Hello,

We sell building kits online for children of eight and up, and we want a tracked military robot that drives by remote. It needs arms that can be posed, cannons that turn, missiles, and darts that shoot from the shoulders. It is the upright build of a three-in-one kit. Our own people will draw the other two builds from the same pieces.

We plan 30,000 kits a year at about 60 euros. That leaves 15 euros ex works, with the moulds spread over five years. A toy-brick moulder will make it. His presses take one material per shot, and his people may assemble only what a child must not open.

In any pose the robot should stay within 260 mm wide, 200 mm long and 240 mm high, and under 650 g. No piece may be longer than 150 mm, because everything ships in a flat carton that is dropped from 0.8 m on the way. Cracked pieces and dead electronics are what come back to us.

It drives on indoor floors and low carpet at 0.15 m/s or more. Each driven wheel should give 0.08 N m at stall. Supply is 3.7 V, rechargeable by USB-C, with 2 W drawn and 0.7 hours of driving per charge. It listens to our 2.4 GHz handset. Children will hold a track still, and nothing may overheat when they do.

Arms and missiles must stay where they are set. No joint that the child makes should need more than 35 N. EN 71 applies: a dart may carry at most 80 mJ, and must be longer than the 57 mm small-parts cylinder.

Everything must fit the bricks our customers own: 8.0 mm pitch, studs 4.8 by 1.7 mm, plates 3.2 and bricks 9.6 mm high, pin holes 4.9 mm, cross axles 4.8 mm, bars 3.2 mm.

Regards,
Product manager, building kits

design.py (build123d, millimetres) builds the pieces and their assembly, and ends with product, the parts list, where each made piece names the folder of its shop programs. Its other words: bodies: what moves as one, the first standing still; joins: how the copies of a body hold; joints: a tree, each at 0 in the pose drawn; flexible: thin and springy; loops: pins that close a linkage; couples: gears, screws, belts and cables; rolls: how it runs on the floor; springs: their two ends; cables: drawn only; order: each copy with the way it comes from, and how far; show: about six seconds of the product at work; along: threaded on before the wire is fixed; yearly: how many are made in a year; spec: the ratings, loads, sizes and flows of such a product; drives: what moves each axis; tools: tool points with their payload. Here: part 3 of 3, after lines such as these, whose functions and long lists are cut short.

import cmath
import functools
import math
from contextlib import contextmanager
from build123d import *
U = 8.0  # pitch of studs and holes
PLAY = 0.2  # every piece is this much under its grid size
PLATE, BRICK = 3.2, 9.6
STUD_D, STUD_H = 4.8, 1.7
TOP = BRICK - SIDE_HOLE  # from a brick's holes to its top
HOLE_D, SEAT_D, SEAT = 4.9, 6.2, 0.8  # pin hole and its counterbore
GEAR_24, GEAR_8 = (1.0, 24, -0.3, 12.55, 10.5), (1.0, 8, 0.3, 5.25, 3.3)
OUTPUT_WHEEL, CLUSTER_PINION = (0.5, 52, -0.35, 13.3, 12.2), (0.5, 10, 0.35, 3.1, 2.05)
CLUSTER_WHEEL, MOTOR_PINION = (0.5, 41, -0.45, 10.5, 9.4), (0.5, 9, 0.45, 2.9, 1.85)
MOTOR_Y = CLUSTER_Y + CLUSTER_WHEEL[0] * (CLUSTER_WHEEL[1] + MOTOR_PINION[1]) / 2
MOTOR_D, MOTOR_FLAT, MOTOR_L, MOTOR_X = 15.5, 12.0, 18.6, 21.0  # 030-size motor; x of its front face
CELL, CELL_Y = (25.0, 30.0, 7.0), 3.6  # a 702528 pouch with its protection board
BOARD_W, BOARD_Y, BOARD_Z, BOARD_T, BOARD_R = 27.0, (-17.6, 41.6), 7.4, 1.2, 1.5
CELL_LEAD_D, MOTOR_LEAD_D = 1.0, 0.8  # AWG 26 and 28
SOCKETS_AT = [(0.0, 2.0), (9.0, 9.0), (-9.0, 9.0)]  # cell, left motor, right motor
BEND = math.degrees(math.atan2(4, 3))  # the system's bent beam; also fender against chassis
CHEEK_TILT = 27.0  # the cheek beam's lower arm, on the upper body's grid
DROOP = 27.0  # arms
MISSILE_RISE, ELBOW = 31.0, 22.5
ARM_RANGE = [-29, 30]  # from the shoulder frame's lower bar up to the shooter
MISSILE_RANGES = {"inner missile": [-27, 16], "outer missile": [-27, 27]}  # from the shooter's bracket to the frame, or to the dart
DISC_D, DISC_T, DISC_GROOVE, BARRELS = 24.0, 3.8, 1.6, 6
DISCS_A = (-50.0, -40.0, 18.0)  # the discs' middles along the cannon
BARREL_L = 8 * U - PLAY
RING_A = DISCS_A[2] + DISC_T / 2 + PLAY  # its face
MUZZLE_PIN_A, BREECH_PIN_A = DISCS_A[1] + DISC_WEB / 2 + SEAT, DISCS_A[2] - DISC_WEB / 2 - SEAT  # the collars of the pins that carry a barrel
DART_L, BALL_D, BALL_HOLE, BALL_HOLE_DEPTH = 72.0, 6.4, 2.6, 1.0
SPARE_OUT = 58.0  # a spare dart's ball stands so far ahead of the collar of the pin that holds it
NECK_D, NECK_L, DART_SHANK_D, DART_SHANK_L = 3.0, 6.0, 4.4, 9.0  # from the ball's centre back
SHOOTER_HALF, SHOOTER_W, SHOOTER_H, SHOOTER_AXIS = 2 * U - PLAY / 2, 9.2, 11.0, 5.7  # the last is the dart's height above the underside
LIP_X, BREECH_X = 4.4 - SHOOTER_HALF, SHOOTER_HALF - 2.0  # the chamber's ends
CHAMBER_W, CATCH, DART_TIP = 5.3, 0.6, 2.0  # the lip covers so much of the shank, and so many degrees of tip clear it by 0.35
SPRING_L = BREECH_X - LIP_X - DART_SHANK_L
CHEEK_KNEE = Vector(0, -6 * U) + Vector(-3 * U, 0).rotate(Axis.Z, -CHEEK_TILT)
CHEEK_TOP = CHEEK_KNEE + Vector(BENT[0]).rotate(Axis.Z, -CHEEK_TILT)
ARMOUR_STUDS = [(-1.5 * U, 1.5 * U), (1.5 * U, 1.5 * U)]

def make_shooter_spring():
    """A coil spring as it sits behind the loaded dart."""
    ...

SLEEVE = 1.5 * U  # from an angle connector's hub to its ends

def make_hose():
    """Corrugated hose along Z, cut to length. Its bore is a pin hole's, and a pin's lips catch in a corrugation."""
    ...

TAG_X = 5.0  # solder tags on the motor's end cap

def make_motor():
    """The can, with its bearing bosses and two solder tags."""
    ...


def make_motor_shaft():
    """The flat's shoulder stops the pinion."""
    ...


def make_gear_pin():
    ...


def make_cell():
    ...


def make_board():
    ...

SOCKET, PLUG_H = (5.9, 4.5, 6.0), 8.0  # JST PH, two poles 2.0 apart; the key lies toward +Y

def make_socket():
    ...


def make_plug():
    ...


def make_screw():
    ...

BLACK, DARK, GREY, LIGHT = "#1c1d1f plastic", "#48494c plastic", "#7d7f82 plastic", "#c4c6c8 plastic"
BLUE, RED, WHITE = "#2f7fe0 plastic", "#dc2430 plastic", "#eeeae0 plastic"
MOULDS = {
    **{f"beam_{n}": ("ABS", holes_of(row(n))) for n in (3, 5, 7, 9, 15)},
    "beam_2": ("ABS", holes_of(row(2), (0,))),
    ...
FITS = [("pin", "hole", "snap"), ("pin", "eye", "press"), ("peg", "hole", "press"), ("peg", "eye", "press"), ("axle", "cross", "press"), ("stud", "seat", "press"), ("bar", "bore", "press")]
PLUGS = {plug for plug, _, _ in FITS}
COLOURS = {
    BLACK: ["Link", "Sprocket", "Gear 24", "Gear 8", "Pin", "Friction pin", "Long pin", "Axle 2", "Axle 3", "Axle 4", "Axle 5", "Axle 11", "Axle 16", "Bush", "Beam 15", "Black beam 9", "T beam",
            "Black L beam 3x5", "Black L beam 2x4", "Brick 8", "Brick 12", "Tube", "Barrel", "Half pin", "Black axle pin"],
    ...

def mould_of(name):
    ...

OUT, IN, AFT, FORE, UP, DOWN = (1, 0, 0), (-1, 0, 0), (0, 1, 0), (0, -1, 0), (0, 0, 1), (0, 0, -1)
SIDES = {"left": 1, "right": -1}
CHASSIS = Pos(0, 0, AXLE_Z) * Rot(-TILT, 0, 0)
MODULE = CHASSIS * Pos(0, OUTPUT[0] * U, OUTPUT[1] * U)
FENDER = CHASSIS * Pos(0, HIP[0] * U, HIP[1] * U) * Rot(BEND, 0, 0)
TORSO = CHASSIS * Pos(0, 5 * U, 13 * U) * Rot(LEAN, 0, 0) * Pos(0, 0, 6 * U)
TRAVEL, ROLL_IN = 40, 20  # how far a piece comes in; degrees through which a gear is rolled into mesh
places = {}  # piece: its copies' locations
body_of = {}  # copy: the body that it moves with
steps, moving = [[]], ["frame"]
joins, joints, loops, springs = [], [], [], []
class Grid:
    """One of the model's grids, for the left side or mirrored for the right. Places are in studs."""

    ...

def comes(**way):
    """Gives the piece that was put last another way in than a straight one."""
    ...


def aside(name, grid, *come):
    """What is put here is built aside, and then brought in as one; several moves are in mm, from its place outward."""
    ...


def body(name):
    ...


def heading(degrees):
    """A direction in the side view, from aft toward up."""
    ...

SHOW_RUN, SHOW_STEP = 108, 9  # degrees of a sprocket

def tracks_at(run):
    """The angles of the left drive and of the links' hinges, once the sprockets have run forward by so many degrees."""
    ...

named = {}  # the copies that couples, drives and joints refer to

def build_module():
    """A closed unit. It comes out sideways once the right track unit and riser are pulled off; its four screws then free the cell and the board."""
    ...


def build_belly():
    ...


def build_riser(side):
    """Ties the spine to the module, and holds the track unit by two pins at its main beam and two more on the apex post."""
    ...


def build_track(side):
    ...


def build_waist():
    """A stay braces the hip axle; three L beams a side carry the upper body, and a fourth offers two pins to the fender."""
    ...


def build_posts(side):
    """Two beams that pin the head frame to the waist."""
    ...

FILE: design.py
def build_head():
    g = Grid(TORSO)
    with aside("head frame", g, OUT):
        g.beam("Dark panel", (0, 7, 0), OUT, DOWN, come=AFT)
        for sign in SIDES.values():
            t = Grid(TORSO, sign)
            t.put("Pin", (2, 6.5, 1), FORE)
            t.put("Long pin", (2, 7.5, -1), FORE, come=AFT)
            t.beam("Frame", (2, 3, 0), AFT, UP, come=FORE)
            t.put("Pin", (2, -0.5, 1), FORE)
            t.put("Pin", (2, -0.5, -1), FORE)
        g.beam("Beam 5", (-2, -1, 1), OUT, UP, come=FORE)
        g.beam("Beam 5", (-2, -1, -1), OUT, UP, come=FORE)
        build_posts("left")
    build_posts("right")
    g.beam("Beam 7", (-3, 8, -1), OUT, UP, come=AFT)  # it carries the hoses
    g.put("Half pin", (1, -1.5, -1), FORE)
    g.put("Half pin", (-1, -1.5, -1), FORE)
    g.put("Tile 3x3", (0, -1.5, -2), FORE)
    g.put("Canopy", (0, 0, 0), FORE, OUT)
    for name, (x, y) in zip(("Red lamp", "Blue lamp"), ARMOUR_STUDS):
        Grid(CHASSIS).put(name, (x / U, 3, 11 + y / U), FORE, rise=TOP + 4 * PLATE)


def build_shoulder(side):
    t = Grid(TORSO, SIDES[side])
    t.put("Axle pin", (2.5, CHEEK_TOP.X / U, CHEEK_TOP.Y / U), x=heading(-CHEEK_TILT - BEND))
    t.beam("Bent beam", (3, CHEEK_KNEE.X / U, CHEEK_KNEE.Y / U), heading(-CHEEK_TILT), heading(90 - CHEEK_TILT))
    t.pins("Pin", 2.5, (-2, 0.5), (-2, -0.5))
    t.put("Brick 2", (3, -2, 0), FORE, come=OUT)
    t.put("Grille slope", (3, -2, 0), FORE, rise=TOP)
    t.pins("Blue long pin", 3.5, (0, 2), (2, 2))
    t.put("Blue long pin", (3.5, 6, -2), IN, come=OUT)
    t.pins("Half pin", 3.5, (2, -3), (2, -6))
    t.put("Vent", (3.5, 2, -4.5), x=(0, 0, -SIDES[side]))
    with aside(f"{side} shoulder", t, OUT):
        t.beam("Frame", (4, 3, 0), AFT, UP)
        named[side, "shoulder pin"] = t.put("Friction pin", (4, 5.5, 0), FORE)
        comes(path=t.path((0, -10, 0), (TRAVEL, 0, 0)))
    build_arm(side)
    t.pins("Friction pin", 4.5, (4, 2))
    with aside(f"{side} bracket dowel", t, OUT):  # from the rear post, up to the shooter's stud: it keeps the bracket level as a dart is pushed home
        t.put("Axle 3", (4, 2, 1), rise=-STUD_H - PLAY)
        t.put("Bush", (4, 2, 1))
    t.beam("Shoulder beam", (5, 0, 2), AFT, UP)
    t.beam("L beam 2x4", (5, 4, 1), FORE, UP)
    build_shooter(side)
    for y in (1, 3):
        t.put("Axle pin", (2, y, 2.5), UP)
    t.put(f"{side.capitalize()} fin", (2, 1, 2.5), x=(0, SIDES[side], 0), come=UP)


def build_shooter(side):
    """It lies on its side, with its studs in the bracket; the dart tips about the middle of the rear wall."""
    t, name, seat = Grid(TORSO, SIDES[side]), f"{side} dart", Vector(5.5, 2.5, 1)
    on_axis = lambda x: seat + Vector(SHOOTER_H - SHOOTER_AXIS, x, 0) / U
    with aside(f"{side} shooter", t, OUT):
        base = t.put("Shooter base", seat, IN, AFT, -SHOOTER_H)
        spring = t.put("Shooter spring", on_axis(BREECH_X), FORE, come=IN)
        cover = t.put("Shooter cover", seat, IN, AFT, -SHOOTER_H)
    joins.append([cover, base, "weld"])  # ultrasonic
    pivot, about, aim = t.point(on_axis((BREECH_X + SHOOTER_HALF) / 2)), t.way((0, 0, SIDES[side])), Vector(FORE).rotate(Axis.Z, DART_TIP)
    with body(name):
        dart = t.put("Dart", on_axis(LIP_X - NECK_L), FORE)
    comes(turn={"at": pivot, "axis": about, "angle": DART_TIP}, path=t.path(aim * DART_L))
    joints.append({"name": name, "type": "turn-slide", "on": "frame", "moves": name, "at": pivot, "axis": t.way(aim), "about": about,
                   "range": {"slide": [0, DART_L], "turn": [0, DART_TIP]}, "after": {f"{name}.turn": DART_TIP}, "comes_out": True, "holds_by": [cover, dart]})
    springs.append({"copy": spring, "from": ["frame", t.point(on_axis(BREECH_X))], "to": [name, t.point(on_axis(BREECH_X - SPRING_L))]})


def build_arm(side):
    sign = SIDES[side]
    t, g = Grid(TORSO, sign), Grid(TORSO * Pos(sign * 4 * U, 0, 0) * Rot(0, sign * DROOP, 0), sign)
    with aside(f"{side} arm", g, (0, -U - 0.5, 0), (3 * TRAVEL, 0, 0)), body(f"{side} arm"):
        named[side, "arm beam"] = g.beam("Beam 9", (0, 5, 0), OUT, UP)
        for x in (1, 3, 6):
            g.put("Blue half pin", (x, 4.5, 0), FORE)
        g.put("Friction pin", (4, 5.5, 0), AFT)
        g.put("Long pin", (7, 5.5, 0), AFT)
        g.beam("Beam 7", (4, 6, 0), OUT, UP, come=AFT)
        g.put("Long pin", (9, 5.5, 0), AFT, come=FORE)
        g.put("Friction pin", (10, 5.5, 0), FORE)
        g.beam("Cross block", (10, 5, 0), UP, OUT, come=FORE)
        with aside(f"{side} guard", g, FORE):
            g.beam("Cross block", (9, 5, 0), DOWN, OUT)
            g.put("Axle 2", (9.5, 5, -1))
            g.put("Stud sleeve", (10, 5, -1), OUT, DOWN)
            g.put("Tile 1x1", (10, 5, -1.5), DOWN)
        g.beam("Stud beam", (8, 7, 0), OUT, UP, come=AFT)
        g.put("Dart", (4, 5.5, 0), FORE, rise=SPARE_OUT)
        g.hinge(f"{side} cannon", (8, 5, 0), g.way(AFT))
        with body(f"{side} cannon"):
            level = Vector(OUT).rotate(Axis.Y, 2 * 360 / BARRELS - DROOP)
            with aside(f"{side} barrels", g, FORE):
                g.put("Axle 16", (8, 1.5, 0), AFT, level)
                g.put("Ring", (8, 0, 0), AFT, level, RING_A)
                g.put("Bush", (8, 4, 0), AFT, level)
                for at in reversed(DISCS_A):
                    named[side, "muzzle"] = g.put("Disc", (8, 0, 0), AFT, level, at, FORE)
                for spoke in (level.rotate(Axis.Y, 360 * k / BARRELS) for k in range(BARRELS)):
                    at = Vector(8, 0, 0) + spoke
                    g.put("Long pin", at, FORE, OUT, -MUZZLE_PIN_A)
                    comes(path=g.path((0, 2 * U + 1, 0), spoke * TRAVEL))
                    g.put("Pin", at, AFT, OUT, BREECH_PIN_A)
                    comes(path=g.path((0, -U - 1, 0), spoke * TRAVEL))
                    g.put("Barrel", at, AFT, rise=BREECH_PIN_A + U - PLAY / 2)
                    steps[-1][-1]["travel"] = BARREL_L + U
                named[side, "aim"] = g.point((8, DISCS_A[0] / U, 0))
            g.put("Bush", (8, 8, 0), AFT, level)
        g.put("Vent", (8, 8, 0.5), UP, (sign, 0, 0))
        g.put("Vent", (8, 8, -0.5), DOWN, (-sign, 0, 0))
        g.put("Axle pin", (5, 6.5, 0), AFT)  # the hose's bracket
        g.beam("Beam 2", (5, 7, 0), UP, OUT, come=AFT)
        g.put("Long pin", (5, 7.5, 1), AFT)
        g.beam("Beam 2", (5, 8, 0), UP, OUT, come=AFT)
    t.hinge(f"{side} arm", (4, 5, 0), t.way((0, -sign, 0)), range=ARM_RANGE, holds_by=[named[side, "shoulder pin"], named[side, "arm beam"]])
    build_hose(side)


def build_hose(side):
    """It runs straight between two cross blocks, one behind the torso and one on the arm. As the arm swings, each block swivels and the hose slides on an axle."""
    t, hose, guide = Grid(TORSO, SIDES[side]), f"{side} hose", f"{side} hose guide"
    root, end = Vector(3, 9, -1), Vector(4, 0, 0) + Vector(5, 9, 1).rotate(Axis.Y, DROOP)
    run = (end - root).normalized().rotate(Axis.Y, -math.degrees(math.asin(2 / (end - root).length)))
    off = run.rotate(Axis.Y, 90)
    t.put("Pin", root - (0, 0.5, 0), AFT)
    t.hinge(hose, root, t.way(AFT))
    with body(f"{side} arm"):
        t.hinge(guide, end, t.way(AFT))
    with aside(f"{side} hose run", t, AFT):
        with body(hose):
            t.beam("Cross block", root, off, run)
            joins.append([t.put("Axle pin", root + off + run / 2, -run, AFT, come=run), t.put("Hose", root + off + run / 2, run, AFT, SEAT), "snap"])
        with body(guide):
            t.put("Axle 3", end - off - run, run, AFT)
            t.beam("Cross block", end, -off, run, come=run)
    loops.extend({"type": "slot", "between": [hose, guide], "at": t.point(end - off - run * k), "axis": t.way(AFT), "along": t.way(run)} for k in (1.75, 2.25))


def build_missiles():
    t = Grid(TORSO)
    nose, back = Vector(heading(180 - MISSILE_RISE)), Vector(heading(90 - MISSILE_RISE))
    tail = Vector(heading(ELBOW - MISSILE_RISE))
    t.put("Axle pin", (4.5, 6, 2))
    with aside("missile rack", t, OUT):
        t.beam("Beam 2", (5, 6, 2), UP, AFT)
        pivot = t.put("Long friction pin", (5.5, 6, 3), IN, come=OUT)
        for (name, reach), layer, come in zip(MISSILE_RANGES.items(), (4, 6), (IN, OUT)):
            hub = Vector(layer, 6, 3)
            with body(name):
                connector = t.beam("Angle connector", hub, nose, back, come)
                t.put("Missile body", hub, nose, back + OUT, SLEEVE)
                t.put("Missile cone", hub, nose, OUT, SLEEVE + BRICK)
                t.put("Missile tail", hub, tail, tail.cross(Vector(OUT)) + OUT, SLEEVE)
            t.hinge(name, hub, IN, range=reach, holds_by=[pivot, connector])


def build_fender(side):
    g = Grid(FENDER, SIDES[side])
    with aside(f"{side} fender", g, OUT):
        g.put("Panel", (6, -6, 0), UP, AFT)
        g.put("Long pin", (6, -9.5, 0), FORE)
        g.put("Axle 3", (5, -10, 0), FORE)
        g.beam("Light beam 3", (5, -10, 0), OUT, UP, come=FORE)
        g.put("Pin", (7, -10.5, 0), FORE)
        g.beam("Nose beam", (5, -11, 0), OUT, UP, come=FORE)
        g.put("Axle 2", (8, -10.5, 0), AFT)
        g.beam("Light beam 2", (8, -10, 0), UP, OUT, come=AFT)
        g.put("Long pin", (6, -2.5, 0), AFT)
        g.put("Axle 3", (7, -2, 0), AFT)
        g.beam("Light beam 3", (5, -2, 0), OUT, UP, come=AFT)
        g.beam("Light beam 3", (5, -1, 0), OUT, UP, come=AFT)
        g.pins("Pin", 7.5, (-7, 0), (-6, 0))
        g.put("Light axle pin", (7.5, -5, 0))
        g.put("Light brick 2", (8, -6.5, 0), UP, AFT, come=OUT)
        g.beam("Thin beam", (7.75, -5, 0), AFT, UP)
        g.put("Plate 2x4", (7.5, -7.5, 0), UP, AFT, TOP)
        g.put("Light brick 2", (8, -8.5, 0), UP, AFT, come=DOWN)
        g.put("Tile 2x4", (6.5, -7.5, 0), UP, AFT, TOP + PLATE)
        g.put("Grille", (8, -8.5, 0), UP, AFT, TOP + PLATE)
        g.put("Grille", (8, -6.5, 0), UP, AFT, TOP + PLATE)
        g.put("Axle pin", (4.5, -6, 0), IN)
        g.put("Pin", (4.5, -5, 0), IN)
        g.beam("Hip beam", (4, -6, 0), AFT, UP, come=IN)
    g.beam("Grey beam 2", (5, 0, 0), AFT, UP)
    g.put("Blue half pin", (5.5, 1, 0))


build_belly()
build_waist()
build_riser("left")
build_track("left")
build_module()
build_riser("right")
build_track("right")
build_head()
for side in SIDES:
    build_fender(side)
    build_shoulder(side)
build_missiles()


def connections():
    """Every pin, peg, axle, stud and bar, joined to the pieces whose holes, crosses, seats and bores it fills. All come apart by hand."""
    found = {}
    for name, spots in places.items():
        for k, spot in enumerate(spots):
            world = lambda point: tuple((spot * Pos(*point)).position)
            for kind, items in MOULDS.get(mould_of(name), (None, {}))[1].items():
                found.setdefault(kind, []).extend((f"{name}-{k + 1}", tuple(map(world, item)) if kind in PLUGS else world(item)) for item in items)
    pairs = {(plug, taker, how) for kind, socket, how in FITS for plug, (a, b) in found[kind] for taker, point in found[socket]
             if plug != taker and math.dist(a, point) + math.dist(point, b) - math.dist(a, b) < 0.01}
    return [list(pair) for pair in sorted(pairs)]


def copies(name, piece):
    return [spot * piece for spot in places[name]]


if __name__ == "__main__":
    made = {mould: globals()["make_" + mould]() for mould in MOULDS}
    moulded = lambda name: copies(name, made[mould_of(name)])
    assembly = Compound(children=[
        *moulded("Link"),  # Link
        *moulded("Sprocket"),  # Sprocket
        *moulded("Gear 24"),  # Gear 24
        *moulded("Gear 8"),  # Gear 8
        *moulded("Pin"),  # Pin
        *moulded("Friction pin"),  # Friction pin
        *moulded("Long pin"),  # Long pin
        *moulded("Axle 2"),  # Axle 2
        *moulded("Axle 3"),  # Axle 3
        *moulded("Axle 4"),  # Axle 4
        *moulded("Axle 5"),  # Axle 5
        *moulded("Axle 11"),  # Axle 11
        *moulded("Axle 16"),  # Axle 16
        *moulded("Bush"),  # Bush
        *moulded("Beam 15"),  # Beam 15
        *moulded("Black beam 9"),  # Black beam 9
        *moulded("T beam"),  # T beam
        *moulded("Black L beam 3x5"),  # Black L beam 3x5
        *moulded("Black L beam 2x4"),  # Black L beam 2x4
        *moulded("Brick 8"),  # Brick 8
        *moulded("Brick 12"),  # Brick 12
        *moulded("Tube"),  # Tube
        *moulded("Barrel"),  # Barrel
        *moulded("Half pin"),  # Half pin
        *moulded("Black axle pin"),  # Black axle pin
        *moulded("Beam 5"),  # Beam 5
        *moulded("Beam 7"),  # Beam 7
        *moulded("Beam 9"),  # Beam 9
        *moulded("Beam 2"),  # Beam 2
        *moulded("L beam 2x4"),  # L beam 2x4
        *moulded("Frame"),  # Frame
        *moulded("Cross block"),  # Cross block
        *moulded("Stud beam"),  # Stud beam
        *moulded("Brick 2"),  # Brick 2
        *moulded("Grille slope"),  # Grille slope
        *moulded("Vent"),  # Vent
        *moulded("Disc"),  # Disc
        *moulded("Ring"),  # Ring
        *moulded("Stud sleeve"),  # Stud sleeve
        *moulded("Tile 1x1"),  # Tile 1x1
        *moulded("Tile 1x5"),  # Tile 1x5
        *moulded("Dark panel"),  # Dark panel
        *moulded("Long friction pin"),  # Long friction pin
        *moulded("Lower shell"),  # Lower shell
        *moulded("Upper shell"),  # Upper shell
        *moulded("Bent beam"),  # Bent beam
        *moulded("Left fairing"),  # Left fairing
        *moulded("Right fairing"),  # Right fairing
        *moulded("Plate 1x4"),  # Plate 1x4
        *moulded("Plate 1x5"),  # Plate 1x5
        *moulded("Plate 3x4"),  # Plate 3x4
        *moulded("Plate 2x4"),  # Plate 2x4
        *moulded("Tile 1x4"),  # Tile 1x4
        *moulded("Tile 3x3"),  # Tile 3x3
        *moulded("Left wing"),  # Left wing
        *moulded("Right wing"),  # Right wing
        *moulded("Apron"),  # Apron
        *moulded("Armour"),  # Armour
        *moulded("Grey beam 2"),  # Grey beam 2
        *moulded("Left fin"),  # Left fin
        *moulded("Right fin"),  # Right fin
        *moulded("Cockpit side"),  # Cockpit side
        *moulded("Shoulder beam"),  # Shoulder beam
        *moulded("Panel"),  # Panel
        *moulded("Hip beam"),  # Hip beam
        *moulded("Nose beam"),  # Nose beam
        *moulded("Light beam 3"),  # Light beam 3
        *moulded("Light beam 2"),  # Light beam 2
        *moulded("Thin beam"),  # Thin beam
        *moulded("Light axle pin"),  # Light axle pin
        *moulded("Light brick 2"),  # Light brick 2
        *moulded("Tile 2x4"),  # Tile 2x4
        *moulded("Grille"),  # Grille
        *moulded("Shooter base"),  # Shooter base
        *moulded("Shooter cover"),  # Shooter cover
        *moulded("Angle connector"),  # Angle connector
        *moulded("Missile body"),  # Missile body
        *moulded("Blue long pin"),  # Blue long pin
        *moulded("Blue half pin"),  # Blue half pin
        *moulded("Axle pin"),  # Axle pin
        *moulded("Missile cone"),  # Missile cone
        *moulded("Missile tail"),  # Missile tail
        *moulded("Output gear"),  # Output gear
        *moulded("Cluster gear"),  # Cluster gear
        *moulded("Motor pinion"),  # Motor pinion

        *moulded("Canopy"),  # Canopy
        *moulded("Dart"),  # Dart
        *moulded("Red lamp"),  # Red lamp
        *moulded("Blue lamp"),  # Blue lamp
        *copies("Shooter spring", make_shooter_spring()),  # Shooter spring
        *copies("Motor", make_motor()),  # Motor
        *copies("Motor shaft", make_motor_shaft()),  # Motor shaft
        *copies("Gear pin", make_gear_pin()),  # Gear pin
        *copies("Cell", make_cell()),  # Cell
        *copies("Board", make_board()),  # Board
        *copies("Socket", make_socket()),  # Socket
        *copies("Plug", make_plug()),  # Plug
        *copies("Screw", make_screw()),  # Screw
        *copies("Hose", make_hose()),  # Hose
    ])

MOTOR = "030 brushed DC motor 3.7 V 1 A stall 9000 rpm, shaft with flat"
STALL = 0.08  # N m at a drive sprocket
RATIO = GEAR_24[1] / GEAR_8[1] * OUTPUT_WHEEL[1] / CLUSTER_PINION[1] * CLUSTER_WHEEL[1] / MOTOR_PINION[1]


def wire(colour, diameter, *stations):
    """A lead inside the power module, through (point, direction) stations."""
    case = Grid(MODULE, unit=1)
    return {"d": diameter, "finish": colour + " rubber", "through": [["frame", case.point(at), case.way(way)] for at, way in stations]}


def leads():
    """Each has a loop of slack, so that it is plugged in with the board lifted out."""
    pole, tag, bend = BOARD_Z - PLUG_H, MOTOR_X - MOTOR_L - 1.0, 3.4
    end, plug = CELL_Y - CELL[1] / 2, SOCKETS_AT[0][1]
    for colour, x in (("red", 1), ("black", -1)):  # plus on pole 1 of J2
        yield wire(colour, CELL_LEAD_D, ((x, end, -10), FORE), ((x, end - bend, bend - 10), UP), ((x, end - bend, 1), UP), ((x, end, 1 + bend), AFT), ((x, end + bend, 1), DOWN),
                   ((x, end + bend, pole), DOWN), ((x, end + 2 * bend, pole - bend), AFT), ((x, plug - bend, pole - bend), AFT), ((x, plug, pole), UP))
    for (x, y), way in zip(SOCKETS_AT[1:], SIDES.values()):
        loop = lambda start, lane: [((start, y, pole), DOWN), ((start, y - bend, pole - bend), FORE), ((start, -y + bend, pole - bend), FORE),
                                    (((start + lane) / 2, -y, pole), (lane - start, 0, 2 * bend)), ((lane, -y + bend, pole + bend), AFT), ((lane, y, pole + bend), AFT)]
        yield wire("red", MOTOR_LEAD_D, *loop(x - way, 4.0 * way), ((way * tag, MOTOR_Y - TAG_X - 5, 0), AFT), ((way * tag, MOTOR_Y - TAG_X - 0.1, 0), AFT))
        yield wire("black", MOTOR_LEAD_D, *loop(x + way, 5.2 * way), ((way * tag, MOTOR_Y - TAG_X - 2, 3.6), AFT), ((way * tag, MOTOR_Y + 1, 3.6), AFT),
                   ((way * tag, MOTOR_Y + TAG_X, 0.5), (0, 0.5, -1)))


product = {
    "name": "Tracked brick robot",
    "yearly": 30000,
    "pieces": {
        **{name: {"folder": mould_of(name), "material": MOULDS[mould_of(name)][0], "finish": colour} for colour, names in COLOURS.items() for name in names},
        "Shooter spring": {"folder": "shooter_spring", "material": "stainless steel 304", "finish": "steel"},
        "Board": {"folder": "board", "material": "FR4", "finish": "green"},
        "Motor": {"bought": MOTOR, "material": "steel", "finish": "zinc steel", "grams": 10.5},
        "Motor shaft": {"bought": MOTOR, "material": "steel", "finish": "steel", "grams": 0.3},
        "Gear pin": {"bought": "needle roller 2 x 11.8 DIN 5402", "material": "steel", "finish": "steel", "grams": 0.3},
        "Cell": {"bought": "lithium polymer cell 702528 3.7 V 450 mAh 5C, protection circuit with its own thermistor cut-out", "finish": "aluminium", "grams": 10},
        "Socket": {"bought": "JST PH socket B2B-PH-K 2 A", "material": "PA6", "finish": WHITE, "grams": 0.1},
        "Plug": {"bought": "JST PH plug PHR-2 2 A", "material": "PA6", "finish": WHITE, "grams": 0.1},
        "Screw": {"bought": "TAPPING 2.2x9.5"},
        "Hose": {"bought": "corrugated PP hose 7 mm", "material": "PP", "finish": BLACK, "flexible": True},
    },
    "bodies": {name: [copy for copy in body_of if body_of[copy] == name] for name in ["frame", *[joint["moves"] for joint in joints]]},
    "joins": joins + connections(),
    "joints": joints,
    "loops": loops,
    "springs": springs,
    "couples": [couple for side in SIDES for couple in (
        {"follows": f"{side} output", "drive": f"{side} drive", "ratio": -GEAR_24[1] / GEAR_8[1], "between": [named[side, "gear 8"], named[side, "gear 24"]]},
        {"follows": f"{side} cluster", "drive": f"{side} output", "ratio": -OUTPUT_WHEEL[1] / CLUSTER_PINION[1], "between": [named[side, "cluster"], named[side, "output gear"]]},
        {"follows": f"{side} rotor", "drive": f"{side} cluster", "ratio": -CLUSTER_WHEEL[1] / MOTOR_PINION[1], "between": [named[side, "pinion"], named[side, "cluster"]]})],
    # 71 to 1: 0.025 N m takes 0.23 A and slips the track; stall takes 0.64 A and opens the motor's PTC; the speed is without load, 0.26 m/s.
    "drives": [{"joint": f"{side} drive", "by": [named[side, "motor"], named[side, "shaft"]], "rated": 0.025, "peak": STALL, "speed": round(9000 * 6 / RATIO)} for side in SIDES],
    "tools": [{"on": named[side, "muzzle"], "at": named[side, "aim"], "payload_kg": 0} for side in SIDES],  # the cannons carry nothing
    "rolls": {"along": [0, -1, 0], "wheels": [[f"{side} {name}", named[side, name]] for side in SIDES for name in ("drive", "front idler", "rear idler")], "driven_by": "left drive"},
    # Rails: USB-C, 5 V, 0.25 A to the MCP73832 charger; the cell, 3.7 V, through a 2 A fuse and the slide switch's transistor to the motor
    # driver, 1.5 A at most; 3.0 V, 0.05 A from the regulator to the 2.4 GHz receiver and its lamps. The cell's two leads end in J2.
    # The regulator is fed through a diode each from the switched cell and from USB-C, so the charge lamp works with the switch off.
    # Left motor: bridge A of the DRV8847, PTC F2, J3 and two leads. Right motor: bridge B, PTC F3, J4 and two leads. Each bridge bears 1 A;
    # each PTC holds 0.25 A and trips from 0.5 A.
    # There is no brake, encoder, sensor or fan; the slide switch cuts the drives. The cell's thermistor works its own protection board.
    "cables": list(leads()),
    "order": steps[0],
    "show": [
        *[{"move": tracks_at(run), "seconds": 0.15, "steady": True} for run in range(SHOW_STEP, SHOW_RUN + 1, SHOW_STEP)],
        {"move": {"left arm": DROOP, "right arm": DROOP, "inner missile": -20, "outer missile": -20}, "seconds": 1},
        {"move": {"left cannon": 720, "right cannon": -720}, "seconds": 1.5, "steady": True},
        {"move": {f"{side} dart.turn": DART_TIP for side in SIDES}, "seconds": 0.4},
        {"move": {f"{side} dart.slide": DART_SHANK_L for side in SIDES}, "seconds": 0.3},
        {"move": {"left arm": 0, "right arm": 0, "inner missile": 0, "outer missile": 0}, "seconds": 1},
    ],
    "spec": {"grams": 540, "volts": 3.7, "watts": 2, "run_hours": 0.7, "size": [224, 179, 206],
             "loads": [{"joint": f"{side} drive", "newton_metres": STALL} for side in SIDES]},
}
